**Kick-off: hydraulic transmission jack**

Garages need a wheeled floor jack that takes a gearbox out from under a vehicle on stands and puts it back. One mechanic pumps it by hand, matches the saddle to the casing, ties the gearbox down, lowers it and rolls it away over a level workshop floor. Oil, grit and daily use are normal.

**Targets**
- Working load 400 kg. No lasting set after holding 600 kg. The pump must not raise more than 650 kg at any height.
- The surface that carries the gearbox comes down to 260 mm or lower and goes up to 520 mm or higher.
- On the floor, at most 800 mm long and 500 mm wide with the wheels in any position, not counting the pump handle.
- The saddle tilts at least 8° fore and aft and 6° to each side, at every height, and stays where it is set under load. Lifting must not change its angle by more than 2°.
- Full lift in at most 30 strokes, with at most 300 N on the handle at working load.
- With the release wide open, the working load sinks no faster than 0.2 m/s.
- Lowered and level, the jack stays upright with the load's centre 30 mm ahead of the saddle's centre.
- Mass at most 50 kg, so that two people can lift it into a van.
- Casings differ in width and underside, so the restraint must adjust to them.

**Business**
We plan 2,000 a year at a middle price. Garages must be able to replace wearing parts with standard ones.

The maker is a steel fabrication and machining shop. The volume doesn't pay for stamping dies or casting patterns; small moulds are affordable.

# The design

I calculate the jack at 454 kg, or 4,454 N, which leaves some margin over the 400 kg asked. Three cases matter: lowered, where the load's lever is long and the load stands near the front wheels; fully raised, where the ram's lever is short; and the pump working against a stall.

**Getting 260 mm of lift under a 260 mm seat**

A vertical ram is the simplest lift. It needs 260 mm of stroke plus about 32 mm for piston and gland, so it is already 292 mm long before it has a saddle or floor clearance. A telescopic ram would fit, but adds a bore and seals. I choose a swinging arm with the ram lying flat behind it.

The arm is 385 mm long and pivots 208 mm above the floor. It swings 64°, from 7° below horizontal to 57° above, and lifts 385 × (sin 57° + sin 7°) = 370 mm. The saddle plate's top goes from 215 to 585 mm.

A saddle fixed to the arm would turn through those 64°. One hung freely would let a gearbox, whose weight is above the pivot, fall over. So two 20 × 10 mm links run parallel to the arm and hold the head level. The arm ends in a fork with 42 mm between its prongs, and the 41 mm wide head passes through it.

The arm is a 90 × 30 × 5 mm tube. At the last section clear of the cheeks, 299 mm from the tip, the moment is 4,454 × 0.299 = 1,330 N m and the stress about 142 MPa, against 355 MPa yield for S355. The fork's butt welds, 3 × 30 mm at each flange and 25 mm apart, see more: 4,454 × 124 / (25 × 90) = 245 MPa. A solid bar of the tube's size would weigh 5.0 kg against 2.0 kg, and the mass limit counts against it.

**A ram that has to pass its own tank**

The ram pushes two pins on a 116 mm crank below the pivot. Lowered, the load's moment is 4,454 × 0.382 = 1,700 N m and the ram's lever 114 mm, so the ram carries 14.9 kN. Raised, it carries 10.8 kN.

A 28 mm bore has 616 mm² of area, which gives 24.3 MPa. The stroke is 119 mm, or 73 cm³. A 12 mm plunger moving 30 mm delivers 3.39 cm³, so full lift takes 22 strokes. A 34 mm bore would lower the pressure but need 32 strokes with this pump.

The crank pins rise and fall by 30 mm, so a fixed cylinder won't do. The whole power unit rocks about 12° on two bushes in the rails. Lowered, the pins are 111 mm from that rocking axis, but the front of the reservoir's nut is 120 mm from it. A plain eye on the ram could never close that far. I put a crosshead on the ram, with two legs that run back beside the reservoir to the pins. Brass guide pins keep the legs off the tank.

The reservoir surrounds the cylinder and holds about 113 cm³ for the 73 cm³ needed. Holding 600 kg lowered takes 32 MPa, and the cylinder's 3 mm wall then sees 32 × 14 / 3 = 149 MPa. Under its rear seal groove the wall is 1.8 mm and would see 250 MPa without the block round it. The front mouth opens to 31 mm with a 15° lead-in, because the piston's O-ring is 29 mm across when free and a square edge would cut it.

**Holding, lowering and refusing**

Two check balls serve the pump. The delivery ball and a screwed-down release ball trap the oil under load. A 0.5 mm jet limits the descent. At 24 MPa and a flow coefficient of 0.65 it passes about 30 cm³/s, which is 0.16 m/s at the saddle when nearly lowered.

The overload ball sits on a 2.5 mm seat under a spring of about 118 N, so it opens near 24 MPa. It is on the pump side: it limits what can be pumped up, but doesn't relieve a load dropped on a raised saddle.

The handle's grip is 408 mm from its fulcrum and the plunger 30 mm. At 454 kg the hand force is 2,750 × 30 / 408 = 202 N before friction.

**Matching and tying down the casing**

A slotted quadrant with a clamp bolt would have to be slackened under the load. I use screws, M10 fore and aft with a handwheel and M8 sideways with a spanner; both coarse threads lock themselves. Plate edges stop the tilt at 10° and 8°. Notches in the turning plate let the prongs through when the saddle comes down tilted.

Four slotted plates slide 15 mm each way on the saddle. Their posts leave 184 to 244 mm between them across the jack. A chain is to go over the casing and back, and wing nuts on two hooks tighten it; the one drawn is too short.

Loose packing under an uneven casing could slip, so each plate also has an M8 screw whose head is a rest. A spanner turns it up by as much as 15 mm, to 12 mm above the retaining bolts' heads. With the whole load on two rests, the plate sees about 100 MPa where it leaves the saddle's edge.

**Standing on four castors**

The rails are 6 mm plate, 753 mm long. Outriggers carry the castors 155 mm from the centre line, the front pair 83 mm ahead of the lowered saddle's centre. A flat 6 mm outrigger would see about 235 MPa at its root with the load lowered; folded into a channel 54 mm deep it sees about 22 MPa. Most of the lowered load is on the front pair: about 208 kg each with the load centred, on castors rated at 250 kg. At 454 kg, a load more than about 33 mm off to one side would exceed that rating.

**Making 2,000 a year without dies**

Plates are laser cut in stock thicknesses and their edges rounded on a brushing machine, because under paint alone they could still cut the hands that lift the jack. They are welded in jigs and reamed in line afterwards, so weld distortion doesn't misalign the pivots. Outriggers and turning plate are bent on the brake, so their flanges must be long enough to reach the die. Shafts and pins are turned, the long shafts ground; most are 42CrMo4, the main shaft C45. The valve block is milled from bar with straight drillings, five of them plugged at the mouth. Ram and plunger are ground and hard chromed against grit. Handwheel, release knob and grip justify small moulds. Castors, chain, balls, nitrile O-rings, snap rings and fasteners are bought in standard sizes.

Assembly starts with the welded and painted frame and its castors. Links go on the posts, then the arm with its yoke goes on the main shaft. In the power unit the cylinder is screwed into the block, the ram goes piston first into its front mouth, and reservoir and tank nut follow. The unit slides in from behind and is pinned to the yoke. Head, turning plate, saddle, restraint and handle come last.

**Check against the brief**

The model that follows doesn't yet have the stronger castors and other changes called for here. They hold up its release.

- Working load: 400 kg, with the parts calculated at 454 kg. Holding 600 kg without set: missed. The tube would see about 188 MPa, but the fork's welds 324 MPa, too near yield; their bevels must be as deep as the tube's 5 mm wall. Lowered, the front pair would carry 600 × 523 / 598 = 525 kg and about 20 kg of the jack, or 272 kg each, above their rating. The castors must be a type rated at 350 kg, probably taller, but by no more than 16 mm. Their wheels may reach at most 95 mm from the swivel's axis, or the jack becomes wider than 500 mm. The type has to be chosen first and the outriggers drawn to its plate and fork; then the hold must be tested.
- Pump refuses 650 kg: met on paper; to be tested. Set at 31 MPa, the valve would open only at about 800 kg fully raised, where the ram needs less pressure. At 24 MPa it opens at about 620 kg there and still lets the pump lift 400 kg from the bottom, though not the full 454 kg, so the jack is rated at 400 kg. Fully raised, 650 kg needs only about 25 MPa, and 400 kg lowered needs about 21 MPa before friction, so both must be tried with the valve as set.
- Seat height: met, 232 mm lowered over the retaining bolts' heads, or 243 mm over the rests screwed right up, and 585 mm raised at the saddle plate. The posts beside the casing reach 253 mm and the chain hooks 275 mm.
- Floor size: met with the present castors, about 761 × 439 mm at their worst angles; to be checked with the stronger ones.
- Tilt: met, 10° and 8°, with only about 1 mm to spare at the tightest places.
- Angle through the lift: to be tested. With 0.1 mm of play in each fit, the arm and link pivots would allow 1.0° either way at the top, and the tilt screws add some, so across the whole play it would pass 2°. These shafts are therefore ground to 0.05 mm of play, which allows 0.5° either way.
- Strokes and hand force: met, 22 and about 200 N.
- Sinking speed: 0.16 m/s calculated; to be tested.
- Stability: estimated to tip at 97 mm, so met on paper; to be tested. Full forward tilt with the load's centre 150 mm up uses 35 mm of that, and a load 30 mm ahead leaves 32 mm. With the front wheels 60 mm farther back the jack would tip at 37 mm, too little for both together. The present castors trail by only 8 mm, and more trail would let the front wheels swing farther back under the load, so the tipping point must be worked out again for the stronger ones.
- Mass: estimated 42.1 kg as modelled. The stronger castors take part of the 7.9 kg left; to be weighed with them.
- Restraint: missed as drawn. The posts suit casings 184 to 244 mm wide, but the chain is 37 × 18 = 666 mm long. Less 120 mm between the far claws, each run has 273 mm, and hooks and claws are already 252 to 312 mm apart. It must be lengthened to cross the tallest casing twice. The tilt and the four rests adapt the saddle to the underside. The rests make up about 12 mm of unevenness; more than that still needs packing, which can slip, so common casings must be measured and the rests lengthened to suit.
- Standard wearing parts: met for seals, balls, rings and castors; missed for the brass guide pins and the pivots' shafts, pins and bushes, where standard pins or bushes must take the wear.
- Oil, grit and daily use: not shown. The ram needs a wiper ring and the steel-on-steel pivots grease holes, then a wear test.
- Price: not costed; bought parts and shop hours must be added up before release.

Some smaller weak spots remain. The suction filter's press fit may be loose in some blocks, though suction draws it inward; grit could then pass it, so its port must be reamed to size. The lead-in's edges need polishing by hand. An empty saddle sinks by its own weight, as there is no return spring.

design.py (build123d, millimetres) builds the pieces and their assembly, and ends with product, the parts list, where each made piece names the folder of its shop programs. Its other words: bodies: what moves as one, the first standing still; joins: how the copies of a body hold; joints: a tree, each at 0 in the pose drawn; stops: copies that meet at the end of a range; loops: pins that close a linkage; rolls: how it runs on the floor; springs: their two ends; order: each copy with the way it comes from, and how far; show: about six seconds of the product at work; along: threaded on before the wire is fixed; in_place: wound, tied or threaded where it sits; carries: the load of its use; yearly: how many are made in a year; spec: the ratings, loads, sizes and flows of such a product. Part 1 of 2:

FILE: design.py
from math import asin, atan2, cos, degrees, pi, radians, sqrt, tan

from build123d import *


FIT, SLIDE, PRESS, CLEAR, SIDE_PLAY = 0.1, 0.06, 0.03, 0.2, 0.5  # off a pin; off a piston; onto a pressed seat; round a rod; beside cut or welded steel
THIN, PLATE, THICK = 6, 8, 10
DRILL_POINT = 0.3  # of its diameter
RATED_N, WORKING_BAR, RELIEF_BAR, PROOF_BAR = 3924, 230, 240, 320  # 400 kg; the last while 600 kg is held lowered
PITCH = {5: 0.8, 8: 1.25, 10: 1.5, 12: 1.75, 20: 1.5, 36: 1.5}
WASHERS = {6: (6.4, 12, 1.6), 8: (8.4, 16, 1.6), 10: (10.5, 20, 2), 16: (16, 24, 3)}  # bore, outside, thickness
LOCK_WASHERS = {6: (6.1, 11.8, 1.6), 8: (8.1, 14.8, 2)}  # DIN 127
RINGS = {10: (9.6, 1), 12: (11.5, 1), 16: (15.2, 1), 18: (17, 1.2), 22: (21, 1.2)}  # DIN 471: groove, thickness

# Frame; x = 0 lies under the main shaft
RAIL_FRONT, RAIL_REAR, RAIL_LOW, RAIL_TOP, RAIL_Y = -558, 195, 80, 168, 59
FRONT_X, REAR_X, FRONT_W, REAR_W = -459, 139, 142, 94
OUTRIGGER_TOP, OUTRIGGER_L, OUTRIGGER_ROOT = 154, 145, 54
OUTRIGGER_END, BEND_R = 28, 7  # the legs must reach the brake's die
BAR_D, BAR_SPAN, BAR_H, BAR_R = 8, 78, 36, 12
SIDE_BAR, REAR_BAR_X = Vector(-243, 152), 163
POST_Y, POST_T, POST_BACK, POST_TOP, POST_TAIL, POST_LOW = 32, 12, 41, 18, 112, -86
SPACER = (55, 35, RAIL_Y - POST_Y - POST_T)  # along x, z and y
BRIDGE, REAR_TIE, BRIDGE_X = (30, 10, 2 * POST_Y), (30, 6, 2 * RAIL_Y), 62
CROSS_TUBE, TUBE_WALL, NOSE = 40, 4, 8
TUBE_R = 1.5  # of its wall
WHEEL_D, WHEEL_W, TRAIL, CASTOR_Y = 110, 32, 8, 155
CASTOR_H, RACE_D, RACE_H, CROWN_D = OUTRIGGER_TOP - THIN, 49, 11, 66
CASTOR_PLATE, CASTOR_HOLE, CASTOR_PITCH = (60, 92, 3), 6.6, (44.5, 76)  # a 2 3/8 x 3 5/8 inch top plate, holed for M6
CASTOR_HOLES = [(i * CASTOR_PITCH[0] / 2, j * CASTOR_PITCH[1] / 2) for i in (-1, 1) for j in (-1, 1)]

# Lift
PIVOT_Z, ARM_L, ARM_ANGLE, ARM_SWING, BEAM_ANGLE = 208, 385, 57, 64, 55
CRANK_R, CRANK_ANGLE = 116, 42
MAIN_D, TIP_D, CRANK_D, LINK_D = 22, 16, 18, 12
BEAM_H, BEAM_W, BEAM_WALL, BEAM_L = 30, 90, 5, 238
FORK_L, PRONG_Y, PRONG_T, TONGUE_L, WELD_BEVEL = 124, 21, 15, 45, 3  # the fork lets the head pass
LINK_W, LINK_OFFSET = 20, Vector(-10, -26)
YOKE_H, YOKE_Y, YOKE_BACK, GUIDE_X, GUIDE_D = 30, 34, 58, 43, 8
CRANK_HEAD, GUIDE_HEAD = (22, 1.5), 12  # inside the yoke
CROSSHEAD_T, CROSSHEAD_X = 25, -38  # ahead of the crank pins, so that the yoke passes the reservoir
PIVOT = Vector(0, PIVOT_Z)
TIP, TIP_LOW = (PIVOT + Vector(-ARM_L, 0).rotate(Axis.Z, a - ARM_ANGLE) for a in (0, ARM_SWING))
CRANK, CRANK_LOW = (Vector(0, -CRANK_R).rotate(Axis.Z, a - CRANK_ANGLE) for a in (0, ARM_SWING))

# Head, from the tip shaft
TILT, SIDE_TILT = 10, 8  # each way
HEAD_Y, SLEEVE_D, CHANNEL_Y, CHANNEL_L, WEB_Z, APEX_R = 10.5, 25, 40, 68, 20, 13
NOTCH_X, NOTCH_Y, NOTCH_R, RIB_TOE, RIB_ARCH = 12, 19, 2, 9, 1.5
HINGE_Z, HINGE_D, HINGE_R, LUG_X, TAIL_LOW, TAIL_TOP = 33, 10, 9, 35, 18, 36
SADDLE_X, SADDLE_Z, SADDLE_L, SADDLE_W = 6, 44, 126, 170
TILT_FOOT, TILT_NUT = Vector(36, -21), Vector(93, 39)
BOLT_X, BOLT_GAP = -9, 17
SIDE_FOOT, SIDE_NUT, SIDE_EYE = Vector(-96, 36), Vector(-73, 20), 10  # y and z
TILT_M, SIDE_M = 10, 8  # self-locking ISO coarse threads
TRUNNIONS = {TILT_M: (18, 12, 38), SIDE_M: (14, 10, BOLT_GAP + 2 * THIN)}  # diameter, over the flats, length
COLLARS = {TILT_M: (16, 10, 4), SIDE_M: (14, 8, 3.5)}  # diameter, length, spring pin
NECK_D, NECK_L, TILT_THREAD = 14, 12, 52
BOLT_AF, BOLT_HEAD, SIDE_THREAD = 14, 10, 27
HANDWHEEL, KNOB = (40, 6, 20), (30, 12, 21)  # diameter, rim, length
HUB_D, HUB_BORE, HUB_PIN, HUB_PIN_Z, WALL, DRAFT, FLUTES = 16, 10, 3, 6, 2.5, 0.5, 8
RETAINER_M, RETAINER_X, RETAINER_YS, RETAINER_W, RETAINER_SLIDE = 10, 47, (45, 70), 28, 15
STUD_X, STUD_Y, STUD_D, STUD_H = 83, 115, 16, 30
REST_M, REST_Y, REST_L = 8, 70, 25  # clear of the saddle's ends, and of the rails when lowered and tilted
HOOK_Y, HOOK_Z, HOOK_D, HOOK_R, HOOK_THREAD = 141, 38, 6, 7, 42
HOOK_LEGS, HOOK_BENDS = (66, 21, 12), (120, 180)
CLAW_X, CLAW_W = 60, 6  # a link goes in edgewise beyond the load
WIRE, CHAIN_PITCH, CHAIN_W = 3.5, 18, 7  # DIN 5685 short link
CHAIN_SLOPES = [90] * 13 + [64, 36, 24, 14, 7]

# Power unit, from the block's front face on the ram's axis
BARE_RAM, TANK_L, TANK_D, TANK_WALL = 110, 92, 60, 2
VENT_X, VENT_D, VENT_ANGLE = -36, 8, 40
BLOCK_L, BLOCK_Y, BLOCK_LOW, BLOCK_TOP = 70, 58, -34, 46
BUSH_X, BUSH_D, BUSH_IN, BUSH_FLANGE = 28, 22, 6, (28, 4)  # the unit rocks on these as the crank swings
BUSH_M, BUSH_HOLE, BUSH_TAPPED = 8, 9, 19
BORE, RAM_D, SPIGOT_D, RAM_PIN, PISTON_L = 28, 20, 12, 5, 18
BORE_MOUTH, BORE_LEAD_IN = 31, 15  # ISO 3601-2 lead-in; the breather opens where it is still wider than the piston's O-ring
CYLINDER_D, CYLINDER_COLLAR, CYLINDER_M, CYLINDER_IN, CYLINDER_NOSE, CYLINDER_THREAD, RUN_OUT = 40, 4, 36, 55, 4, 10, 3
SEAT_D, SEAT_MOUTH, SEAT_L, SEAT_CORE, SEAT_THREAD, LEAD_IN = 34, 34.4, 61, 20, 16, 30
NUT_FLANGE, GLAND_L, NUT_L, NUT_NECK, NUT_RELIEF = 6, 14, 28, 42, 36.5
BREATHER, SPANNER_R, SPANNER_PIN = 2, 22, 5
RECESS_D, RECESS_W, RECESS_DEPTH, TANK_IN = 60.2, 3, 4.5, 2.5
GALLERY, GALLERY_Z, DELIVERY_Z, PLUG_D, PLUG_L = 5, -6, 4, 6, 6.5
PUMP, CHECK, OVERLOAD, RELEASE = Vector(20, 30), Vector(57.5, 30), Vector(41, 28.5), Vector(40, -27.5)
SUCTION, SUCTION_D, RETURN = Vector(8, -22), 6, Vector(23.5, 2)  # y and z
JET_M, JET_L, JET_D, JET_X, JET_TAPPED = 5, 5, 0.5, 52, 25
VALVE_M, VALVE_NECK, STEM_BORE, STEM_MOUTH, STEM_CORE = 12, 9.6, 9, 10, 24
BALLS = {"suction": (5.5, 4, -11), "delivery": (8, 6.5, -2), "overload": (4.5, 2.5, -1), "release": (7, 4, -1)}  # ball, seat, its z
BALL_Z = {name: z + sqrt(d**2 - seat**2) / 2 for name, (d, seat, z) in BALLS.items()}
BALL_TOP = {name: BALL_Z[name] + BALLS[name][0] / 2 for name in BALLS}
COPPER, CAP_HEAD, CAP_THREAD, CAP_SLOT, BALL_LIFT = (12, 16, 1.5), 5, 13.5, (2.5, 2.5), 2
SPRING_WIRE, SPRING_D, SPRING_COILS, SPRING_FREE, SPRING_L = 1.8, 9.4, 4, 17.95, 16  # opens at 24 MPa
GUIDE_FLANGE, GUIDE_CUP, GUIDE_STEM, ADJUSTER_L, OVERLOAD_LIFT = 2, 1.5, 5.5, 12, 1.5
STEM_TIP, STEM_LAND, STEM_THREAD, STEM_BODY, STEM_SPIGOT = 4, 21, 16, 25, 18
OPEN_TURNS, RELEASE_TURNS, VALVE_PITCH = 2, 9, PITCH[VALVE_M]  # wide open and still sealed; right out

# Pump
PLUNGER_D, ROD_D, PLUNGER_HEAD = 12, 10, 19
PIN_D, PIN_HEAD, PIN_GROOVE, PIN_TIP = 6, (10, 2), (5, 0.75), 2  # for a DIN 6799 clip
BARREL_M, BARREL_AF, BARREL_L, BARREL_SEAT, BARREL_LIP, WELL = 20, 22, 54, 38, 3, 25
BARREL_NOSE, BARREL_THREAD, BARREL_HEX, BARREL_NECK, BARREL_WASHER = 3.5, 20.5, 26, 18, (14, 18, 1.5)
COLLAR_T, SOCKET_W, SOCKET_L = 12, 20, 42
SLOT_W, SLOT_L, SLOT_X, SLOT_FLOOR = 10.5, 8, 25.5, -5  # room for the plunger
LEVER, STRAP_L, STRAP_W, STRAP_T, STRAP_Y = 30, 31, 14, 3, SOCKET_W / 2 + SIDE_PLAY
HANDLE_ANGLE, HANDLE_SWING = 50, 60
HANDLE_D, HANDLE_L, HANDLE_ROOT, HANDLE_PIN, HANDLE_PIN_Z = 16, 425, Vector(10, 4), 4, 7
HANDLE_SPIGOT = SOCKET_L - HANDLE_ROOT.X + 1
GRIP_D, GRIP_L, GRIP_END, KNURL_L = 22, 60, 3.5, 50  # the grip is stretched over a knurl
REACH = Vector(LEVER, 0).rotate(Axis.Z, HANDLE_SWING / 2)  # from the fulcrum to the plunger's pin
EAR = REACH.rotate(Axis.Z, -HANDLE_ANGLE)
ROD_L = BARREL_SEAT + COLLAR_T / 2 + STRAP_L + REACH.Y - BARREL_L + BARREL_LIP

BLOCK = PIVOT + CRANK + (BARE_RAM + TANK_L, 0)
ROCKER = BLOCK + (BUSH_X, 0)
STROKE = (ROCKER - PIVOT - CRANK).length - (ROCKER - PIVOT - CRANK_LOW).length


# Features

def outline(*stations):
    """A sketch anticlockwise round corners (x, y) and eyes (x, y, radius); a negative radius is a hollow."""
    eyes = [(Vector(x, y), sum(r)) for x, y, *r in stations]
    sides = []
    for (a, ra), (b, rb) in zip(eyes, eyes[1:] + eyes[:1]):
        out = (b - a).normalized().rotate(Axis.Z, degrees(asin((ra - rb) / (b - a).length)) - 90)
        sides.append((a + out * ra, b + out * rb, rb))
    with BuildLine() as rim:
        for (start, end, radius), following in zip(sides, sides[1:] + sides[:1]):
            Line(start, end)
            if radius:
                TangentArc(end, following[0], tangent=end - start)
    make_face(rim.edges())


def eye(centre, radius):
    return centre.X, centre.Y, radius


def pierce(d, *centres):
    with Locations(*centres or [(0, 0)]):
        Circle(d / 2, mode=Mode.SUBTRACT)


def steps(*lengths, z=0, mode=Mode.ADD):
    """Rounds (diameter, length), one on another from z."""
    for d, length in lengths:
        with Locations((0, 0, z + length / 2)):
            Cylinder(d / 2, abs(length), mode=mode)
        z += length


def groove(inner, outer, z, width):
    with BuildSketch(Plane.XY.offset(z)) as ring:
        Circle(outer / 2)
        pierce(inner)
    extrude(ring.sketch, width, mode=Mode.SUBTRACT)


def rims(part, *rounds):
    """The circular edges (diameter, z) of a round piece."""
    circles = part.edges().filter_by(GeomType.CIRCLE)
    return [e for e in circles if any(abs(2 * e.radius - d) < 0.25 and abs(e.arc_center.Z - z) < 0.01 for d, z in rounds)]


def cross_hole(d, z, x=0):
    with Locations(Pos(x, 0, z) * Rot(90, 0, 0)):
        Hole(d / 2)


def drilled(mouth, way, d, depth, point=True):
    """A blind hole, with the drill's point or a flat floor."""
    plane = Plane(mouth, z_dir=way)
    with BuildSketch(Plane(mouth, plane.x_dir, -plane.y_dir)) as half:
        Polygon((0, 0), (d / 2, 0), (d / 2, depth), (0, depth + DRILL_POINT * d * point), align=None)
    revolve(half.sketch, Axis(mouth, way), mode=Mode.SUBTRACT)


def lead_in(mouth, way, wide, d, angle=LEAD_IN):
    """The cone that eases an O-ring into its bore."""
    with BuildPart(mode=Mode.PRIVATE) as cone:
        Cone(wide / 2, d / 2, (wide - d) / 2 / tan(radians(angle)), align=(Align.CENTER, Align.CENTER, Align.MIN))
    add(Plane(mouth, z_dir=way) * cone.part, mode=Mode.SUBTRACT)


def core(m):
    """A thread's tap drill."""
    return round(m - PITCH[m], 1)


def hexagon(flats, z, height):
    with BuildSketch(Plane.XY.offset(z)) as section:
        RegularPolygon(flats / 2, 6, major_radius=False)
    extrude(section.sketch, height)


# Frame

def make_rail():
    with BuildPart() as rail:
        with BuildSketch() as side:
            outline((RAIL_FRONT, RAIL_LOW), (RAIL_REAR, RAIL_LOW), (RAIL_REAR, RAIL_TOP), (RAIL_FRONT, RAIL_TOP))
            fillet(side.vertices(), 2)
            pierce(BUSH_D, ROCKER)
        extrude(amount=THIN)
    return rail.part


def make_front_plate():
    with BuildPart() as plate:
        with BuildSketch():
            Rectangle(2 * RAIL_Y, RAIL_TOP - RAIL_LOW)
        extrude(amount=THIN)
    return plate.part


def make_bar(size):
    with BuildPart() as bar:
        Box(*size)
    return bar.part


def make_tube(w, h, wall, length):
    with BuildPart() as tube:
        with BuildSketch():
            RectangleRounded(w, h, TUBE_R * wall)
            offset(amount=-wall, mode=Mode.SUBTRACT)
        extrude(amount=length / 2, both=True)
    return tube.part


def make_cross_tube():
    return make_tube(CROSS_TUBE, CROSS_TUBE, TUBE_WALL, 2 * RAIL_Y)


def make_post():
    deck = RAIL_TOP - PIVOT_Z
    with BuildPart() as post:
        with BuildSketch():
            outline((POST_TAIL, deck), (POST_BACK + 6, deck + 6, -6), (POST_BACK - 14, POST_TOP - 14, 14), (0, 0, POST_TOP),
                    eye(LINK_OFFSET, 16), (25, POST_LOW + 30, 30), (65, POST_LOW), (POST_TAIL, deck - SPACER[1]))
            pierce(MAIN_D)
            pierce(LINK_D, LINK_OFFSET)
        extrude(amount=POST_T)
    return post.part


def channel(width, top, depth):
    """The section of a bent channel that opens downward."""
    for inset, mode in ((0, Mode.ADD), (THIN, Mode.SUBTRACT)):
        x, z, r = width / 2 - THIN - BEND_R, top - THIN - BEND_R, BEND_R + THIN - inset
        with BuildSketch() as face:
            outline((x + r, top - depth), (x, z, r), (-x, z, r), (-x - r, top - depth))
        add(face.sketch, mode=mode)


def make_outrigger(width):
    with BuildPart() as outrigger:
        with BuildSketch(Plane.XZ):
            channel(width, 0, OUTRIGGER_ROOT)
        extrude(amount=-OUTRIGGER_L)
        with BuildSketch(Plane.YZ):
            outline((0, -OUTRIGGER_ROOT), (OUTRIGGER_L, -OUTRIGGER_ROOT), (OUTRIGGER_L, -OUTRIGGER_END))
        extrude(amount=width, both=True, mode=Mode.SUBTRACT)
        with Locations((0, CASTOR_Y - RAIL_Y - THIN)), Locations(*CASTOR_HOLES):
            CounterSinkHole(CASTOR_HOLE / 2, 6.72, counter_sink_angle=90)  # ISO 10642 M6
    return outrigger.part


def make_handlebar():
    with BuildPart() as bar:
        with BuildLine(Plane.XZ):
            FilletPolyline((-BAR_SPAN / 2, 0), (-BAR_SPAN / 2, BAR_H), (BAR_SPAN / 2, BAR_H), (BAR_SPAN / 2, 0), radius=BAR_R)
        with BuildSketch(), Locations((-BAR_SPAN / 2, 0)):
            Circle(BAR_D / 2)
        sweep()
    return bar.part


# Lift

def make_arm_tube():
    return make_tube(BEAM_W, BEAM_H, BEAM_WALL, BEAM_L)


def make_cheek():
    with BuildPart() as cheek:
        with BuildSketch():
            outline((-26, 84, 1.5), eye(CRANK, 16), (20, -9, 5), (20, 12, 5))
            pierce(MAIN_D)
            pierce(CRANK_D, CRANK)
        extrude(amount=PLATE)
    return cheek.part


def make_prong():
    """Its bevelled shoulders are butt-welded to the tube's flanges"""
    root, tongue = BEAM_H / 2 - 1, BEAM_H / 2 - BEAM_WALL - SIDE_PLAY
    side = [(FORK_L + TONGUE_L, tongue), (FORK_L, tongue), (FORK_L, root - WELD_BEVEL), (FORK_L - WELD_BEVEL, root)]
    with BuildPart() as prong:
        with BuildSketch():
            outline(*side, (0, 0, 12), *[(x, -y) for x, y in reversed(side)])
            pierce(TIP_D)
        extrude(amount=PRONG_T)
    return prong.part


def make_link(length=ARM_L, width=LINK_W, thickness=THICK, d=LINK_D):
    with BuildPart() as link:
        with BuildSketch():
            outline((0, 0, width / 2), (length, 0, width / 2))
            pierce(d, (0, 0), (length, 0))
        extrude(amount=thickness)
    return link.part


def make_shaft(d, length, between):
    """A pivot with two DIN 471 grooves, and half a pin's play to keep the head level."""
    root, ring = RINGS[d]
    with BuildPart() as shaft:
        Cylinder((d - FIT / 2) / 2, length)
        chamfer(shaft.edges().filter_by(GeomType.CIRCLE), 0.5)
        for side in (-1, 1):
            groove(root, d, side * (between / 2 + SIDE_PLAY), side * (ring + FIT))
    return shaft.part


def make_main_shaft():
    return make_shaft(MAIN_D, 114, BEAM_W + 2 * PLATE)


def make_tip_shaft():
    return make_shaft(TIP_D, 99, 2 * (CHANNEL_Y + THIN))


def make_upper_link_shaft():
    return make_shaft(LINK_D, 69, 2 * (PRONG_Y + THICK))


INNER_RING_Y = PRONG_Y - 2  # the lower shaft's rings sit between the links


def make_lower_link_shaft():
    return make_shaft(LINK_D, 2 * (POST_Y + POST_T) - 1, 2 * INNER_RING_Y)


def make_pin(head, d, grip, neck):
    """A headed pin with a groove for its ring."""
    with BuildPart() as pin:
        steps(head, (d, grip), neck, (d, PIN_TIP), z=-head[1])
        chamfer(rims(pin, (head[0], -head[1]), (d, grip + neck[1] + PIN_TIP)), 0.5)
    return pin.part


YOKE_GRIP = BEAM_W / 2 + PLATE - YOKE_Y + 2 * SIDE_PLAY


def make_crank_pin():
    root, ring = RINGS[CRANK_D]
    return make_pin(CRANK_HEAD, CRANK_D - FIT, YOKE_GRIP, (root, ring + FIT))


def make_saddle_shaft():
    return make_shaft(HINGE_D, 104, 2 * (LUG_X + THIN))


def make_yoke_leg():
    with BuildPart() as leg:
        with BuildSketch():
            with Locations((CROSSHEAD_X, 0)):
                Rectangle(YOKE_BACK - CROSSHEAD_X, YOKE_H, align=(Align.MIN, Align.CENTER))
            pierce(CRANK_D)
            pierce(GUIDE_D, (GUIDE_X, 0))
        extrude(amount=THICK)
    return leg.part


def make_crosshead():
    with BuildPart() as crosshead:
        Box(2 * YOKE_Y, YOKE_H, CROSSHEAD_T)
        Hole(SPIGOT_D / 2)
        cross_hole(RAM_PIN, 0)
    return crosshead.part


def make_guide_pin():
    """Its head keeps the yoke and its crank pins off the reservoir."""
    head = YOKE_Y - TANK_D / 2 - SIDE_PLAY
    with BuildPart() as pin:
        steps((GUIDE_HEAD, head), (GUIDE_D + PRESS, THICK), z=-head)
        chamfer(rims(pin, (GUIDE_HEAD, -head), (GUIDE_D, THICK)), 0.5)
    return pin.part


# Head

def roof(height, tilt, half):
    """The corners of an edge that stops a plate which rocks at this height over the origin."""
    return [(x, height / cos(radians(tilt)) - abs(x) * tan(radians(tilt))) for x in (half, 8, -8, -half)]


def make_head_plate():
    """Its roof stops the turning plate both ways"""
    with BuildPart() as plate:
        with BuildSketch():
            outline(eye(LINK_OFFSET, LINK_W / 2), eye(TILT_FOOT, 12), (25, 4, -5), *roof(WEB_Z, TILT, 20), (-20, -8, -5))
            pierce(TIP_D)
            pierce(LINK_D, LINK_OFFSET)
            pierce(TRUNNIONS[TILT_M][0], TILT_FOOT)
        extrude(amount=THICK)
    return plate.part


def make_ring(bore, outside, thickness):
    with BuildPart() as ring:
        steps((outside, thickness))
        Hole(bore / 2)
    return ring.part


def make_head_sleeve():
    return make_ring(SLEEVE_D - 2 * TUBE_WALL, SLEEVE_D, 2 * HEAD_Y)


WEB_TOP = WEB_Z + THIN

def make_turning_plate():
    """Two notches in its web let the prongs pass when it is lowered tilted back"""
    half, knee = CHANNEL_L / 2, WEB_Z - BEND_R
    with BuildPart() as plate:
        with BuildSketch(Plane.YZ):
            channel(2 * (CHANNEL_Y + THIN), WEB_TOP, WEB_TOP + 2 * APEX_R)
        extrude(amount=half, both=True)
        with BuildSketch(Plane.XZ):
            outline((0, 0, APEX_R), (half, knee), (half, WEB_TOP), (-half, WEB_TOP), (-half, knee))
            pierce(TIP_D)
        extrude(amount=SADDLE_W, both=True, mode=Mode.INTERSECT)
        with BuildSketch(Plane.YZ.offset(NOTCH_X)):
            outline((NOTCH_Y, knee), (CHANNEL_Y - BEND_R, knee), (CHANNEL_Y + THIN, WEB_TOP), (NOTCH_Y, WEB_TOP))
            mirror(about=Plane.YZ)
        extrude(amount=half, mode=Mode.SUBTRACT)
        corners = plate.edges().filter_by_position(Axis.X, NOTCH_X - FIT, NOTCH_X + FIT)
        fillet([edge for edge in corners if abs(edge.length - THIN) < FIT], NOTCH_R)
    return plate.part


def make_tail():
    half = CHANNEL_L / 2
    with BuildPart() as tail:
        with BuildSketch():
            outline((-half, WEB_TOP), (half, WEB_TOP), (half, TAIL_LOW), (86, TAIL_LOW), eye(TILT_NUT, 12), (68, TAIL_TOP + 5, -5), (-half, TAIL_TOP))
            pierce(TRUNNIONS[TILT_M][0], TILT_NUT)
        extrude(amount=PLATE)
    return tail.part

def make_hinge_lug():
    """A rib from bend to bend of the turning plate, notched over the tails and arched over the prongs; its roof stops the side tilt"""
    half, foot = CHANNEL_Y + PLATE, WEB_TOP - HINGE_Z
    with BuildPart() as lug:
        with BuildSketch():
            outline((-half, foot - RIB_TOE), (half, foot - RIB_TOE), *roof(SADDLE_Z - HINGE_Z, SIDE_TILT, half))
            with Locations((0, foot)):
                RectangleRounded(2 * (CHANNEL_Y + THIN), half, BEND_R + THIN, align=(Align.CENTER, Align.MAX), mode=Mode.SUBTRACT)
                with GridLocations(2 * HEAD_Y + PLATE, 1, 2, 1):
                    Rectangle(PLATE + 2 * SIDE_PLAY, TAIL_TOP - WEB_TOP, align=(Align.CENTER, Align.MIN), mode=Mode.SUBTRACT)
                with GridLocations(2 * PRONG_Y + PRONG_T, 1, 2, 1):
                    Rectangle(PRONG_T + 2 * (PRONG_Y - NOTCH_Y), 2 * RIB_ARCH, mode=Mode.SUBTRACT)
            pierce(HINGE_D)
        extrude(amount=THIN)
    return lug.part


def make_nut_lug():
    """Wraps the turning plate's near bend, and arches over the rail when lowered"""
    bend = Vector(BEND_R - CHANNEL_Y, WEB_Z - BEND_R)
    with BuildPart() as lug:
        with BuildSketch():
            outline(eye(SIDE_NUT, SIDE_EYE), (-RAIL_Y, 4, -10), (-CHANNEL_Y - THIN, bend.Y), (bend.X, WEB_TOP), (-25, WEB_TOP), (-25, WEB_TOP + THIN))
            pierce(2 * (BEND_R + THIN), bend)
            pierce(TRUNNIONS[SIDE_M][0], SIDE_NUT)
        extrude(amount=THIN)
    return lug.part


def make_saddle_lug():
    with BuildPart() as lug:
        with BuildSketch():
            outline((0, 0, HINGE_R), (HINGE_R, SADDLE_Z - HINGE_Z), (-HINGE_R, SADDLE_Z - HINGE_Z))
            pierce(HINGE_D)
        extrude(amount=THIN)
    return lug.part


def make_bolt_lug():
    """Wraps the saddle's near edge"""
    edge = -SADDLE_W / 2
    with BuildPart() as lug:
        with BuildSketch():
            outline(eye(SIDE_FOOT, SIDE_EYE), (SIDE_FOOT.X + 19, SADDLE_Z), (edge, SADDLE_Z), (edge, SADDLE_Z + THIN))
            pierce(TRUNNIONS[SIDE_M][0], SIDE_FOOT)
        extrude(amount=THIN)
    return lug.part


SADDLE_HOLES = [(i * RETAINER_X, j * y) for j in (-1, 1) for i in (-1, 1) for y in RETAINER_YS]


def make_saddle():
    with BuildPart() as saddle:
        with BuildSketch():
            RectangleRounded(SADDLE_L, SADDLE_W, 5)
            pierce(RETAINER_M, *SADDLE_HOLES)
        extrude(amount=THICK)
    return saddle.part


def make_retaining_plate():
    inner, outer = RETAINER_YS[0] - RETAINER_SLIDE, RETAINER_YS[1] + RETAINER_SLIDE
    half, end = RETAINER_W / 2, 11
    claw = [(CLAW_X + CLAW_W / 2, HOOK_Y + end), (CLAW_X, HOOK_Y, -CLAW_W / 2), (CLAW_X - CLAW_W / 2, HOOK_Y + end)]
    with BuildPart() as plate:
        with BuildSketch():
            outline((RETAINER_X, inner, half), (STUD_X, REST_Y, end), (STUD_X, HOOK_Y, end), *claw, (55, HOOK_Y, end), (RETAINER_X, outer, half))
            with Locations((RETAINER_X, (inner + outer) / 2)):
                SlotCenterToCenter(outer - inner, RETAINER_M + 1, rotation=90, mode=Mode.SUBTRACT)
            pierce(HOOK_D + 0.6, (STUD_X, HOOK_Y))
            pierce(REST_M, (STUD_X, REST_Y))
        extrude(amount=PLATE)
    return plate.part


def make_retaining_post():
    with BuildPart() as post:
        steps((STUD_D, STUD_H))
    return post.part


def make_chain_hook():
    with BuildPart() as hook:
        with BuildLine():
            leg = Line((0, 0), (0, HOOK_LEGS[0]))
            for angle, length in zip(HOOK_BENDS, HOOK_LEGS[1:]):
                bend = JernArc(leg @ 1, leg % 1, HOOK_R, -angle)
                leg = Line(bend @ 1, bend @ 1 + (bend % 1) * length)
        with BuildSketch(Plane.XZ):
            Circle(HOOK_D / 2)
        sweep()
    return hook.part


def flat_width(m):
    return WASHERS[m][1] + 1


def make_trunnion(m, threaded=False):
    d, flats, length = TRUNNIONS[m]
    with BuildPart() as trunnion:
        Cylinder(d / 2 - FIT / 2, length)
        chamfer(trunnion.edges().filter_by(GeomType.CIRCLE), 0.5)
        cross_hole(m if threaded else m + CLEAR, 0)
        if not threaded:
            with GridLocations(1, flats + d, 1, 2):
                Box(d, d, flat_width(m), mode=Mode.SUBTRACT)
    return trunnion.part


def thrust(m):
    """From a trunnion's centre to the back of its thrust washer."""
    return TRUNNIONS[m][1] / 2 + WASHERS[m][2]


def make_collar(m):
    d, length, pin = COLLARS[m]
    with BuildPart() as collar:
        steps((d, length))
        Hole((m + FIT) / 2)
        cross_hole(pin, length / 2)
    return collar.part


TILT_JOURNAL, SIDE_JOURNAL = (COLLARS[m][1] + 2 * thrust(m) + FIT for m in (TILT_M, SIDE_M))
TILT_L = TILT_JOURNAL + NECK_L + HANDWHEEL[2] + 4 + TILT_THREAD


def make_tilt_screw():
    seat = TILT_JOURNAL + NECK_L
    with BuildPart() as screw:
        steps((TILT_M, TILT_JOURNAL), (NECK_D, NECK_L), (TILT_M, TILT_L - seat))
        chamfer(rims(screw, (TILT_M, 0), (TILT_M, TILT_L)), 1)
        cross_hole(COLLARS[TILT_M][2], COLLARS[TILT_M][1] / 2)
        cross_hole(HUB_PIN, seat + HANDWHEEL[2] - HUB_PIN_Z)
    return screw.part


def make_regulating_bolt():
    with BuildPart() as bolt:
        hexagon(BOLT_AF, 0, -BOLT_HEAD)
        steps((SIDE_M, SIDE_JOURNAL + SIDE_THREAD))
        chamfer(rims(bolt, (SIDE_M, SIDE_JOURNAL + SIDE_THREAD)), 1)
        cross_hole(COLLARS[SIDE_M][2], SIDE_JOURNAL - COLLARS[SIDE_M][1] / 2)
    return bolt.part


def fluted(d, inset):
    with BuildSketch(Plane.XY.offset(inset)) as face:
        Circle(d / 2 - inset)
        with PolarLocations(0.58 * d, FLUTES, start_angle=180 / FLUTES):
            pierce(0.26 * d + 2 * inset)
        fillet(face.vertices(), 3.5 - inset)
    return face.sketch


def make_fluted(d, rim, length, floor, pinned):
    """A fluted shell round a cross-pinned hub."""
    with BuildPart() as wheel:
        extrude(fluted(d, 0), rim)
        draft(wheel.faces().filter_by(GeomType.CYLINDER), Plane.XY.offset(rim), -DRAFT)
        extrude(fluted(d, WALL), rim, mode=Mode.SUBTRACT)
        steps((HUB_D, length - WALL), z=WALL)
        steps((HUB_BORE + FIT, length), z=floor, mode=Mode.SUBTRACT)
        draft(wheel.faces().filter_by(GeomType.CYLINDER), Plane.XY.offset(WALL), DRAFT)
        fillet(wheel.edges().filter_by_position(Axis.Z, WALL - FIT, WALL + FIT), 0.8)
        if pinned:
            cross_hole(HUB_PIN, length - HUB_PIN_Z)
    return wheel.part


def make_handwheel(pinned=True):
    return make_fluted(*HANDWHEEL, 0, pinned)


def make_release_knob(pinned=True):
    return make_fluted(*KNOB, WALL, pinned)


# Power unit

DOWN, UP, BACK, FORE, FAR, NEAR = (0, 0, -1), (0, 0, 1), (1, 0, 0), (-1, 0, 0), (0, 1, 0), (0, -1, 0)
JET_MOUTH = (BLOCK_L, RELEASE.Y, GALLERY_Z)
GALLERIES = [  # mouth, way, diameter, depth; each mouth is plugged
    ((BLOCK_L, PUMP.Y, GALLERY_Z), FORE, GALLERY, BLOCK_L - PUMP.X),  # pump to overload and check valves
    ((CHECK.X, -BLOCK_Y, GALLERY_Z), FAR, GALLERY, BLOCK_Y - 13),  # from the cylinder
    ((CHECK.X, BLOCK_Y, DELIVERY_Z), NEAR, GALLERY, BLOCK_Y - 13),  # to the cylinder
    ((CHECK.X, BLOCK_Y, SUCTION.Y), NEAR, GALLERY, BLOCK_Y - SUCTION.X),  # to the suction seat
    (JET_MOUTH, FORE, core(JET_M), BLOCK_L - RELEASE.X + 1)]  # through the jet to the release seat
PORTS = [((0, SUCTION.X, SUCTION.Y), SUCTION_D, CHECK.X + 1), *[((0, y, RETURN.Y), GALLERY, OVERLOAD.X + 1) for y in (-RETURN.X, RETURN.X)]]
WELLS = {  # place, thread, its depth, then each bore with the z of its floor, and the seat hole with its end
    "pump": (PUMP, BARREL_M, 22.5, [(core(BARREL_M), BLOCK_TOP - WELL)], (GALLERY - 1, GALLERY_Z)),
    "check valve": (CHECK, VALVE_M, 16, [(core(VALVE_M), BALLS["delivery"][2]), (BALLS["delivery"][1], BALLS["suction"][2])], (BALLS["suction"][1], SUCTION.Y)),
    "overload valve": (OVERLOAD, VALVE_M, 29, [(core(VALVE_M), BALLS["overload"][2])], (BALLS["overload"][1], GALLERY_Z)),
    "release valve": (RELEASE, VALVE_M, 21, [(core(VALVE_M), BLOCK_TOP - STEM_CORE), (STEM_BORE, BALLS["release"][2])], (BALLS["release"][1], GALLERY_Z))}


def make_valve_block():
    with BuildPart() as block:
        with BuildSketch(Plane.YZ):
            outline((-BLOCK_Y, BLOCK_LOW), (BLOCK_Y, BLOCK_LOW), (BLOCK_Y, BLOCK_TOP), (-BLOCK_Y, BLOCK_TOP))
        extrude(amount=BLOCK_L)
        with BuildSketch(Plane.YZ):
            Circle(RECESS_D / 2)
            pierce(RECESS_D - 2 * RECESS_W)
        extrude(amount=RECESS_DEPTH, mode=Mode.SUBTRACT)
        for d, depth in ((SEAT_D, SEAT_L), (core(CYLINDER_M), SEAT_CORE), (CYLINDER_M, SEAT_THREAD)):
            drilled((0, 0, 0), BACK, d, depth, point=False)
        for place, thread, tapped, bores, (seat, end) in WELLS.values():
            mouth = (place.X, place.Y, BLOCK_TOP)
            for d, floor in [(thread, BLOCK_TOP - tapped), *bores]:
                drilled(mouth, DOWN, d, BLOCK_TOP - floor, point=False)
            drilled(mouth, DOWN, seat, BLOCK_TOP - end)
        lead_in((SEAT_CORE, 0, 0), BACK, SEAT_MOUTH, SEAT_D)
        lead_in(RELEASE + (0, 0, BLOCK_TOP - STEM_CORE), DOWN, STEM_MOUTH, STEM_BORE)
        for mouth, way, d, depth in GALLERIES:
            drilled(mouth, way, d, depth)
            drilled(mouth, way, PLUG_D, PLUG_L, point=False)
        drilled(JET_MOUTH, FORE, JET_M, JET_TAPPED, point=False)
        for mouth, d, depth in PORTS:
            drilled(mouth, BACK, d, depth)
        for y, way in ((-BLOCK_Y, FAR), (BLOCK_Y, NEAR)):
            drilled((BUSH_X, y, 0), way, BUSH_D, BUSH_IN, point=False)
            drilled((BUSH_X, y, 0), way, BUSH_M, BUSH_TAPPED, point=False)
            drilled((BUSH_X, y, 0), way, core(BUSH_M), BUSH_TAPPED + RUN_OUT)
    return block.part


CYLINDER_OUT = TANK_L - GLAND_L
CYLINDER_L = CYLINDER_OUT + CYLINDER_IN
CYLINDER_THREADS = [(z, z + CYLINDER_THREAD) for z in (CYLINDER_NOSE, CYLINDER_OUT + RUN_OUT)]  # six fine turns: a fifth of yield at the proof pressure
SEALS = {  # O-ring of 90 Shore A: bore and cord; its groove's root, start and width
    "Cylinder": (31, 1.5, 31.6, CYLINDER_L - 9, 2.15), "Tank nut": (52, 2, 52.8, 8.5, 2.65), "Ram": (20, 2, 23.2, 5, 2.65),
    "Piston": (24, 2.5, 24, 6, 4.7), "Plunger": (9, 2, 9, 5, 4), "Release": (6.5, 1.5, 6.6, 9, 2.15)}


def make_cylinder():
    """Its collar seats on the block; its waist leaves room for the oil of a full stroke."""
    (front, _), (rear, rear_end) = CYLINDER_THREADS
    with BuildPart() as cylinder:
        steps((SEAT_D - SLIDE, CYLINDER_L))
        steps((CYLINDER_D, -CYLINDER_COLLAR), z=CYLINDER_OUT)
        for z in (front, rear):
            steps((CYLINDER_M, CYLINDER_THREAD), z=z)
        Hole(BORE / 2)
        chamfer(rims(cylinder, (SEAT_D, CYLINDER_L), (BORE, CYLINDER_L), (CYLINDER_M, front), (CYLINDER_M, rear_end)), 1)
        lead_in((0, 0, 0), UP, BORE_MOUTH, BORE, BORE_LEAD_IN)  # the cone's edges are polished round after honing
        groove(SEALS["Cylinder"][2], SEAT_D, *SEALS["Cylinder"][3:])
        drilled((0, 0, BREATHER), NEAR, BREATHER, CYLINDER_D)  # the rod side breathes into the reservoir
    return cylinder.part


SHELL_L, VENT_Z = TANK_L - NUT_FLANGE + TANK_IN, TANK_L - NUT_FLANGE + VENT_X


def make_reservoir():
    with BuildPart() as shell:
        steps((TANK_D, SHELL_L))
        Hole(TANK_D / 2 - TANK_WALL)
        chamfer(rims(shell, (TANK_D - 2 * TANK_WALL, 0)), 0.8)
        drilled((0, 0, VENT_Z), FAR, VENT_D, TANK_D)
    return shell.part


def make_tank_nut():
    spigot = TANK_D - 2 * TANK_WALL - 0.3
    with BuildPart() as nut:
        steps((TANK_D, NUT_FLANGE), (spigot, GLAND_L - NUT_FLANGE), (NUT_NECK, NUT_L - GLAND_L))
        steps((RAM_D, GLAND_L), (NUT_RELIEF, CYLINDER_NOSE), (CYLINDER_M, NUT_L), mode=Mode.SUBTRACT)
        chamfer(rims(nut, (TANK_D, 0), (spigot, GLAND_L)), 1)
        groove(SEALS["Tank nut"][2], TANK_D, *SEALS["Tank nut"][3:])
        groove(RAM_D, *SEALS["Ram"][2:])
        drilled((0, 0, GLAND_L + BREATHER), NEAR, BREATHER, TANK_D)
        for x in (-SPANNER_R, SPANNER_R):
            drilled((x, 0, 0), UP, SPANNER_PIN, SPANNER_PIN)  # for a pin spanner
    return nut.part


RAM_L = PISTON_L + GLAND_L + BARE_RAM - CROSSHEAD_X


def make_ram():
    with BuildPart() as ram:
        steps((BORE - SLIDE, PISTON_L), (RAM_D - SLIDE, RAM_L - PISTON_L - CROSSHEAD_T), (SPIGOT_D - FIT, CROSSHEAD_T))
        chamfer(rims(ram, (BORE, 0), (RAM_D, RAM_L - CROSSHEAD_T), (SPIGOT_D, RAM_L)), 0.8)
        groove(SEALS["Piston"][2], BORE, *SEALS["Piston"][3:])
        cross_hole(RAM_PIN, RAM_L - CROSSHEAD_T / 2)
    return ram.part


BUSH_L = RAIL_Y + THIN + SIDE_PLAY - BLOCK_Y + BUSH_IN


def make_unit_bush():
    with BuildPart() as bush:
        steps((BUSH_D - FIT, BUSH_L), BUSH_FLANGE)
        chamfer(rims(bush, (BUSH_D, 0)), 0.5)
        Hole(BUSH_HOLE / 2)
    return bush.part


def make_valve_cap(stem=0):
    """A slotted plug; with a stem it limits the delivery ball's lift."""
    with BuildPart() as cap:
        steps((COPPER[1], CAP_HEAD), (VALVE_M, CAP_THREAD), z=-CAP_HEAD)
        chamfer(rims(cap, (VALVE_M, CAP_THREAD)), 0.6)
        if stem:
            steps((VALVE_NECK, stem), z=CAP_THREAD)
        with Locations((0, 0, -CAP_HEAD)):
            Box(CAP_SLOT[0], COPPER[1], 2 * CAP_SLOT[1], mode=Mode.SUBTRACT)
    return cap.part


def make_check_plug():
    return make_valve_cap(BLOCK_TOP + COPPER[2] - CAP_THREAD - BALL_TOP["delivery"] - BALL_LIFT)


def make_spring_guide():
    """Its cup keeps the overload ball over the seat."""
    with BuildPart() as guide:
        steps((SPRING_D, GUIDE_CUP + GUIDE_FLANGE), (GUIDE_STEM, SPRING_L - OVERLOAD_LIFT), z=-GUIDE_CUP)
        steps((BALLS["overload"][0] + FIT, -GUIDE_CUP), mode=Mode.SUBTRACT)
        chamfer(rims(guide, (GUIDE_STEM, GUIDE_FLANGE + SPRING_L - OVERLOAD_LIFT)), 0.5)
    return guide.part


def make_overload_spring():
    return make_ring(SPRING_D - 2 * SPRING_WIRE, SPRING_D, SPRING_L)


STEM_START = STEM_TIP + STEM_LAND
KNOB_SEAT = STEM_START + STEM_THREAD + RUN_OUT + STEM_BODY


def make_release_screw():
    with BuildPart() as screw:
        steps((5, STEM_TIP), (STEM_BORE - FIT, STEM_LAND), (VALVE_M, STEM_THREAD), (VALVE_NECK, RUN_OUT), (HUB_D, STEM_BODY), (HUB_BORE, STEM_SPIGOT))
        chamfer(rims(screw, (STEM_BORE, STEM_TIP), (HUB_BORE, KNOB_SEAT + STEM_SPIGOT)), 1)
        chamfer(rims(screw, (VALVE_M, STEM_START)), 0.6, (VALVE_M - VALVE_NECK) / 2)
        groove(SEALS["Release"][2], STEM_BORE, *SEALS["Release"][3:])
        cross_hole(HUB_PIN, KNOB_SEAT + HUB_PIN_Z)
    return screw.part


def make_pump_barrel():
    """Its lip ends the plunger's upstroke; the collar swivels on its neck."""
    root, ring = RINGS[BARREL_NECK]
    with BuildPart() as barrel:
        steps((BARREL_WASHER[1], BARREL_HEX))
        steps((BARREL_M, BARREL_THREAD), z=BARREL_NOSE)
        hexagon(BARREL_AF, BARREL_HEX, BARREL_SEAT - BARREL_HEX)
        steps((BARREL_NECK - FIT, BARREL_L - BARREL_SEAT), z=BARREL_SEAT)
        steps((PLUNGER_D, BARREL_L - BARREL_LIP), (ROD_D + CLEAR, BARREL_LIP), mode=Mode.SUBTRACT)
        chamfer(rims(barrel, (BARREL_M, BARREL_NOSE), (BARREL_NECK, BARREL_L), (PLUNGER_D, 0)), 0.5)
        groove(root, BARREL_AF, BARREL_SEAT + COLLAR_T + SIDE_PLAY, ring + FIT)
    return barrel.part


def make_plunger():
    with BuildPart() as plunger:
        steps((PLUNGER_D - SLIDE, PLUNGER_HEAD), (ROD_D, ROD_L))
        chamfer(rims(plunger, (PLUNGER_D, 0)), 0.5)
        with Locations((0, 0, PLUNGER_HEAD + ROD_L)):
            Sphere(ROD_D / 2)
        groove(SEALS["Plunger"][2], PLUNGER_D, *SEALS["Plunger"][3:])
        cross_hole(PIN_D, PLUNGER_HEAD + ROD_L)
    return plunger.part


def make_pump_collar():
    with BuildPart() as collar:
        with BuildSketch():
            Circle(14)
            Rectangle(REACH.X + STRAP_W / 2, SOCKET_W, align=(Align.MAX, Align.CENTER))
            pierce(BARREL_NECK)
        extrude(amount=COLLAR_T)
        cross_hole(PIN_D, COLLAR_T / 2, -REACH.X)
    return collar.part

def make_pump_link():
    return make_link(STRAP_L, STRAP_W, STRAP_T, PIN_D)


LINK_GRIP = 2 * (STRAP_Y + STRAP_T)


def make_pump_link_pin():
    return make_pin(PIN_HEAD, PIN_D - SLIDE, LINK_GRIP, PIN_GROOVE)


def make_plunger_pin():
    return make_pin(PIN_HEAD, PIN_D - SLIDE, 2 * STRAP_Y, PIN_GROOVE)


def make_socket():
    top, low = HANDLE_ROOT.Y + SOCKET_W / 2, HANDLE_ROOT.Y - SOCKET_W / 2
    with BuildPart() as socket:
        with BuildSketch():
            outline((0, 0, 7), eye(EAR, 6), (SOCKET_L, low), (SOCKET_L, top), (2, top - 4, 4))
            pierce(PIN_D, (0, 0), EAR)
            pierce(HANDLE_PIN, HANDLE_ROOT + (HANDLE_PIN_Z, 0))
        extrude(amount=SOCKET_W / 2, both=True)
        drilled((SOCKET_L, HANDLE_ROOT.Y, 0), FORE, HANDLE_D, SOCKET_L - HANDLE_ROOT.X)
        with BuildSketch(Plane.XZ.offset(-SLOT_FLOOR)), Locations((SLOT_X, 0)):
            SlotCenterToCenter(SLOT_L, SLOT_W)
        extrude(amount=SOCKET_W, mode=Mode.SUBTRACT)
    return socket.part

def make_handle():
    with BuildPart() as handle:
        steps((HANDLE_D - FIT, HANDLE_SPIGOT), (HANDLE_D, HANDLE_L - HANDLE_SPIGOT))
        chamfer(rims(handle, (HANDLE_D, 0)), 1)
        cross_hole(HANDLE_PIN, HANDLE_PIN_Z)
    return handle.part


def make_grip():
    with BuildPart() as grip:
        with BuildSketch():
            Circle(GRIP_D / 2)
        extrude(amount=GRIP_L, taper=DRAFT)
        fillet(grip.edges().sort_by(Axis.Z)[-1], 2)
        steps((HANDLE_D - 0.4, GRIP_L - GRIP_END), mode=Mode.SUBTRACT)
    return grip.part


# Bought parts

def make_castor_plate():
    with BuildPart() as plate:
        with BuildSketch(Plane.XY.offset(CASTOR_H)):
            RectangleRounded(*CASTOR_PLATE[:2], 5)
            pierce(CASTOR_HOLE, *CASTOR_HOLES)
        extrude(amount=-CASTOR_PLATE[2])
        steps((RACE_D, -RACE_H), (14, -RACE_H - FIT), (22, -3), z=CASTOR_H)
    return plate.part


def make_castor_fork():
    crown, leg_y = CASTOR_H - 2 * RACE_H, WHEEL_W / 2 + 0.5
    with BuildPart() as fork:
        for y in (leg_y, -leg_y - 4):
            with BuildSketch(Plane.XZ.offset(y)):
                outline((TRAIL, WHEEL_D / 2, 15), (TRAIL + 15, crown), (-CROWN_D / 2 + 2, crown))
            extrude(amount=4)
        steps((CROWN_D, RACE_H), z=crown)
        fillet(rims(fork, (CROWN_D, crown + RACE_H)), 2)
        Hole(7 + FIT / 2)
        with Locations(Pos(TRAIL, 0, WHEEL_D / 2) * Rot(90, 0, 0)):
            Cylinder(6 - FIT / 2, 2 * leg_y + 14)
    return fork.part


def make_castor_wheel():
    with BuildPart() as wheel:
        Cylinder(WHEEL_D / 2, WHEEL_W)
        fillet(wheel.edges().filter_by(GeomType.CIRCLE), 3)
        for side in (-1, 1):
            groove(28, 88, side * WHEEL_W / 2, -side * 12)
        Hole(6)
    return wheel.part


def make_bolt(d, length, flats, head):
    with BuildPart() as bolt:
        hexagon(flats, 0, head)
        steps((d, -length))
    return bolt.part


def make_castor_screw():
    with BuildPart() as screw:
        Cone(3, 6.72, 3.72, align=(Align.CENTER, Align.CENTER, Align.MAX))
        steps((6, -16))
        with BuildSketch():
            RegularPolygon(2, 6, major_radius=False)
        extrude(amount=-2.6, mode=Mode.SUBTRACT)
    return screw.part


def make_castor_nut():
    with BuildPart() as nut:
        hexagon(10, 0, 5.2)
        Hole(3)
    return nut.part


def make_set_screw(m, length, orifice=0):
    with BuildPart() as screw:
        steps((m, -length))
        with BuildSketch():
            RegularPolygon(m / 4, 6, major_radius=False)
        extrude(amount=-0.4 * m, mode=Mode.SUBTRACT)
        if orifice:
            Hole(orifice / 2)
    return screw.part


def make_wing_nut():
    with BuildPart() as nut:
        Cone(6, 4.8, 7.8, align=(Align.CENTER, Align.CENTER, Align.MIN))
        with BuildSketch(Plane.XZ):
            outline((4, 3), (11, 11.6, 4), (4, 7.8))
            mirror(about=Plane.YZ)
        extrude(amount=1.2, both=True)
        Hole(HOOK_D / 2)
    return nut.part


def make_snap_ring(d):
    """It springs shut on the root of its groove."""
    root, thickness = RINGS[d]
    lugs = [(x, -root / 2 - 1.9) for x in (-2.2, 2.2)]
    with BuildPart() as ring:
        with BuildSketch():
            with Locations((0, 0.4)):
                Circle(0.57 * root + 0.8)
            with Locations(*lugs):
                Circle(1.8)
            pierce(root - CLEAR)
            pierce(1.6, *lugs)
            Rectangle(1, d, align=(Align.CENTER, Align.MAX), mode=Mode.SUBTRACT)
        extrude(amount=thickness)
    return ring.part


def make_e_clip():
    with BuildPart() as clip:
        with BuildSketch():
            Circle(5.5)
            pierce(5)
            Rectangle(6, 4.1, align=(Align.MIN, Align.CENTER), mode=Mode.SUBTRACT)
        extrude(amount=0.7)
    return clip.part


def make_spring_pin(d, length):
    with BuildPart() as pin:
        Cylinder(d / 2, length)
        Hole(0.3 * d)
    return pin.part


def make_o_ring(bore, cord):
    with BuildPart() as ring:
        Torus((bore + cord) / 2, cord / 2)
    return ring.part


def make_backup_ring(bore, outside):
    with BuildPart() as ring:
        add(make_ring(bore, outside - SLIDE, BACKUP_T))
        Box(outside, 0.2, outside, align=(Align.MIN, Align.CENTER, Align.CENTER), mode=Mode.SUBTRACT)
    return ring.part


def make_ball(name):
    with BuildPart() as ball:
        Sphere(BALLS[name][0] / 2)
    return ball.part


def make_gallery_plug():
    with BuildPart() as plug:
        steps((PLUG_D, PLUG_L))
    return plug.part


def make_filter():
    return make_ring(SUCTION_D - 0.8, SUCTION_D + FIT, 10)


def make_vent_plug():
    with BuildPart() as plug:
        steps((VENT_D + 1.5, 1.5), (VENT_D + 1, TANK_WALL + 0.3), (12, 2), z=-TANK_WALL - 1.8)
    return plug.part


def make_chain_link():
    with BuildPart() as link:
        with BuildSketch(mode=Mode.PRIVATE) as path:
            SlotOverall(CHAIN_PITCH + WIRE, CHAIN_W + WIRE)
        with BuildSketch(Plane(path.wire() @ 0, z_dir=path.wire() % 0)):
            Circle(WIRE / 2)
        sweep(path=path.wire())
    return link.part


# Places

SIDE, END, FLIP = Rot(90, 0, 0), Plane.YZ.location, Rot(180, 0, 0)  # a sketch seen from the side; from behind; upside down


def at(point, angle=0):
    """A place in the side view, turned anticlockwise."""
    x, z, *_ = point
    return Pos(x, 0, z) * Rot(0, -angle, 0)


def pair(place, inner, thickness):
    """Two plates on either side of the place's XY plane."""
    return [place * Pos(0, 0, z) for z in (inner, -inner - thickness)]


def facing(place, distance):
    """Two copies back to back."""
    return [place * turn * Pos(0, 0, distance) for turn in (Rot(), Rot(0, 180, 0))]


def bearing(a, b):
    return degrees(atan2(b.Y - a.Y, b.X - a.X))


def seal(name, place, backup=0):
    bore, cord, _, z, width = SEALS[name]
    return place * Pos(0, 0, z + (width - backup) / 2) * make_o_ring(bore, cord)


def chain_places():
    """The links from the front hook down, across and up to the rear hook."""
    places, node = [], Vector(-STUD_X, -HOOK_R + HOOK_D / 2 - WIRE / 2)
    for k, slope in enumerate(CHAIN_SLOPES):
        step = Vector(CHAIN_PITCH + (WIRE if k % 2 else -WIRE), 0).rotate(Axis.Z, -slope)
        places.append(at(node + step / 2, -slope) * (Rot() if k % 2 else SIDE))
        node += step
    return [CHAIN_AT * p for p in [*places, at((0, node.Y)) * SIDE, *[Rot(0, 0, 180) * p for p in reversed(places)]]]


BACKUP_T = 1.3
CASTORS = [Pos(x, y, 0) * Rot(0, 0, turn) for x, turn in ((FRONT_X, 0), (REAR_X, 180)) for y in (-CASTOR_Y, CASTOR_Y)]
AXLES = [place * at((TRAIL, WHEEL_D / 2)) * SIDE for place in CASTORS]
CASTOR_BOLTS = [place * Pos(x, y, CASTOR_H - CASTOR_PLATE[2]) for place in CASTORS for x, y in CASTOR_HOLES]
HANDLEBARS = [*facing(at(SIDE_BAR) * SIDE, RAIL_Y + THIN),
              *[Pos(REAR_BAR_X, side * (RAIL_Y + THIN + OUTRIGGER_L / 2), OUTRIGGER_TOP) * Rot(0, 0, 90) for side in (-1, 1)]]
PIVOT_AT, TIP_AT, CRANK_AT, ROCKER_AT = (at(p) * SIDE for p in (PIVOT, TIP, PIVOT + CRANK, ROCKER))
LINK_FOOT, LINK_TOP = PIVOT_AT * Pos(LINK_OFFSET), TIP_AT * Pos(LINK_OFFSET)
HINGE_AT, BOLT_PLANE = at(TIP + (0, HINGE_Z)) * END, at(TIP + (BOLT_X, 0)) * END
TILT_AT, TILT_NUT_AT = (TIP_AT * Pos(p) * Rot(0, 0, bearing(TILT_FOOT, TILT_NUT) + 90) for p in (TILT_FOOT, TILT_NUT))
SIDE_AT, SIDE_NUT_AT = (BOLT_PLANE * Pos(p) * Rot(0, 0, bearing(SIDE_FOOT, SIDE_NUT) + 90) for p in (SIDE_FOOT, SIDE_NUT))
SCREW_AT = TILT_AT * SIDE * Pos(0, 0, thrust(TILT_M) - TILT_JOURNAL) * Rot(0, 0, 90)
WHEEL_AT = SCREW_AT * Pos(0, 0, TILT_JOURNAL + NECK_L)
BOLT_AT = SIDE_AT * SIDE * Pos(0, 0, -thrust(SIDE_M)) * Rot(0, 0, 90)
BOLT_COLLAR = BOLT_AT * Pos(0, 0, SIDE_JOURNAL) * FLIP
DECK = at(TIP + (SADDLE_X, SADDLE_Z + THICK + PLATE))  # on top of the retaining plates
RETAINERS = [DECK * Pos(0, 0, -PLATE / 2) * turn * Pos(0, 0, -PLATE / 2) for turn in (Rot(0, 0, 180), FLIP, Rot(0, 180, 0), Rot())]
HOOKS = [DECK * Pos(x, -HOOK_Y, -PLATE / 2) * Rot(0, 0, -90) for x in (-STUD_X, STUD_X)]
HOOK_DROP = HOOK_Z - SADDLE_Z - THICK - PLATE / 2
HOOK_EYE = Vector(HOOK_R, HOOK_LEGS[0]) + Vector(0, HOOK_LEGS[1]).rotate(Axis.Z, -HOOK_BENDS[0])
CHAIN_AT = at(TIP) * Pos(SADDLE_X, -HOOK_Y - HOOK_EYE.X, HOOK_Z + HOOK_EYE.Y)
UNIT = at(BLOCK)
BUSH_FACES = facing(ROCKER_AT, BLOCK_Y - BUSH_IN + BUSH_L + BUSH_FLANGE[1])
NUT_AT = UNIT * END * Pos(0, 0, -TANK_L)
CYLINDER_AT, RAM_AT = NUT_AT * Pos(0, 0, GLAND_L), NUT_AT * Pos(0, 0, GLAND_L + PISTON_L) * FLIP
CROSSHEAD_AT = RAM_AT * Pos(0, 0, RAM_L - CROSSHEAD_T / 2)
SHELL_AT = NUT_AT * Pos(0, 0, NUT_FLANGE) * Rot(0, 0, VENT_ANGLE)
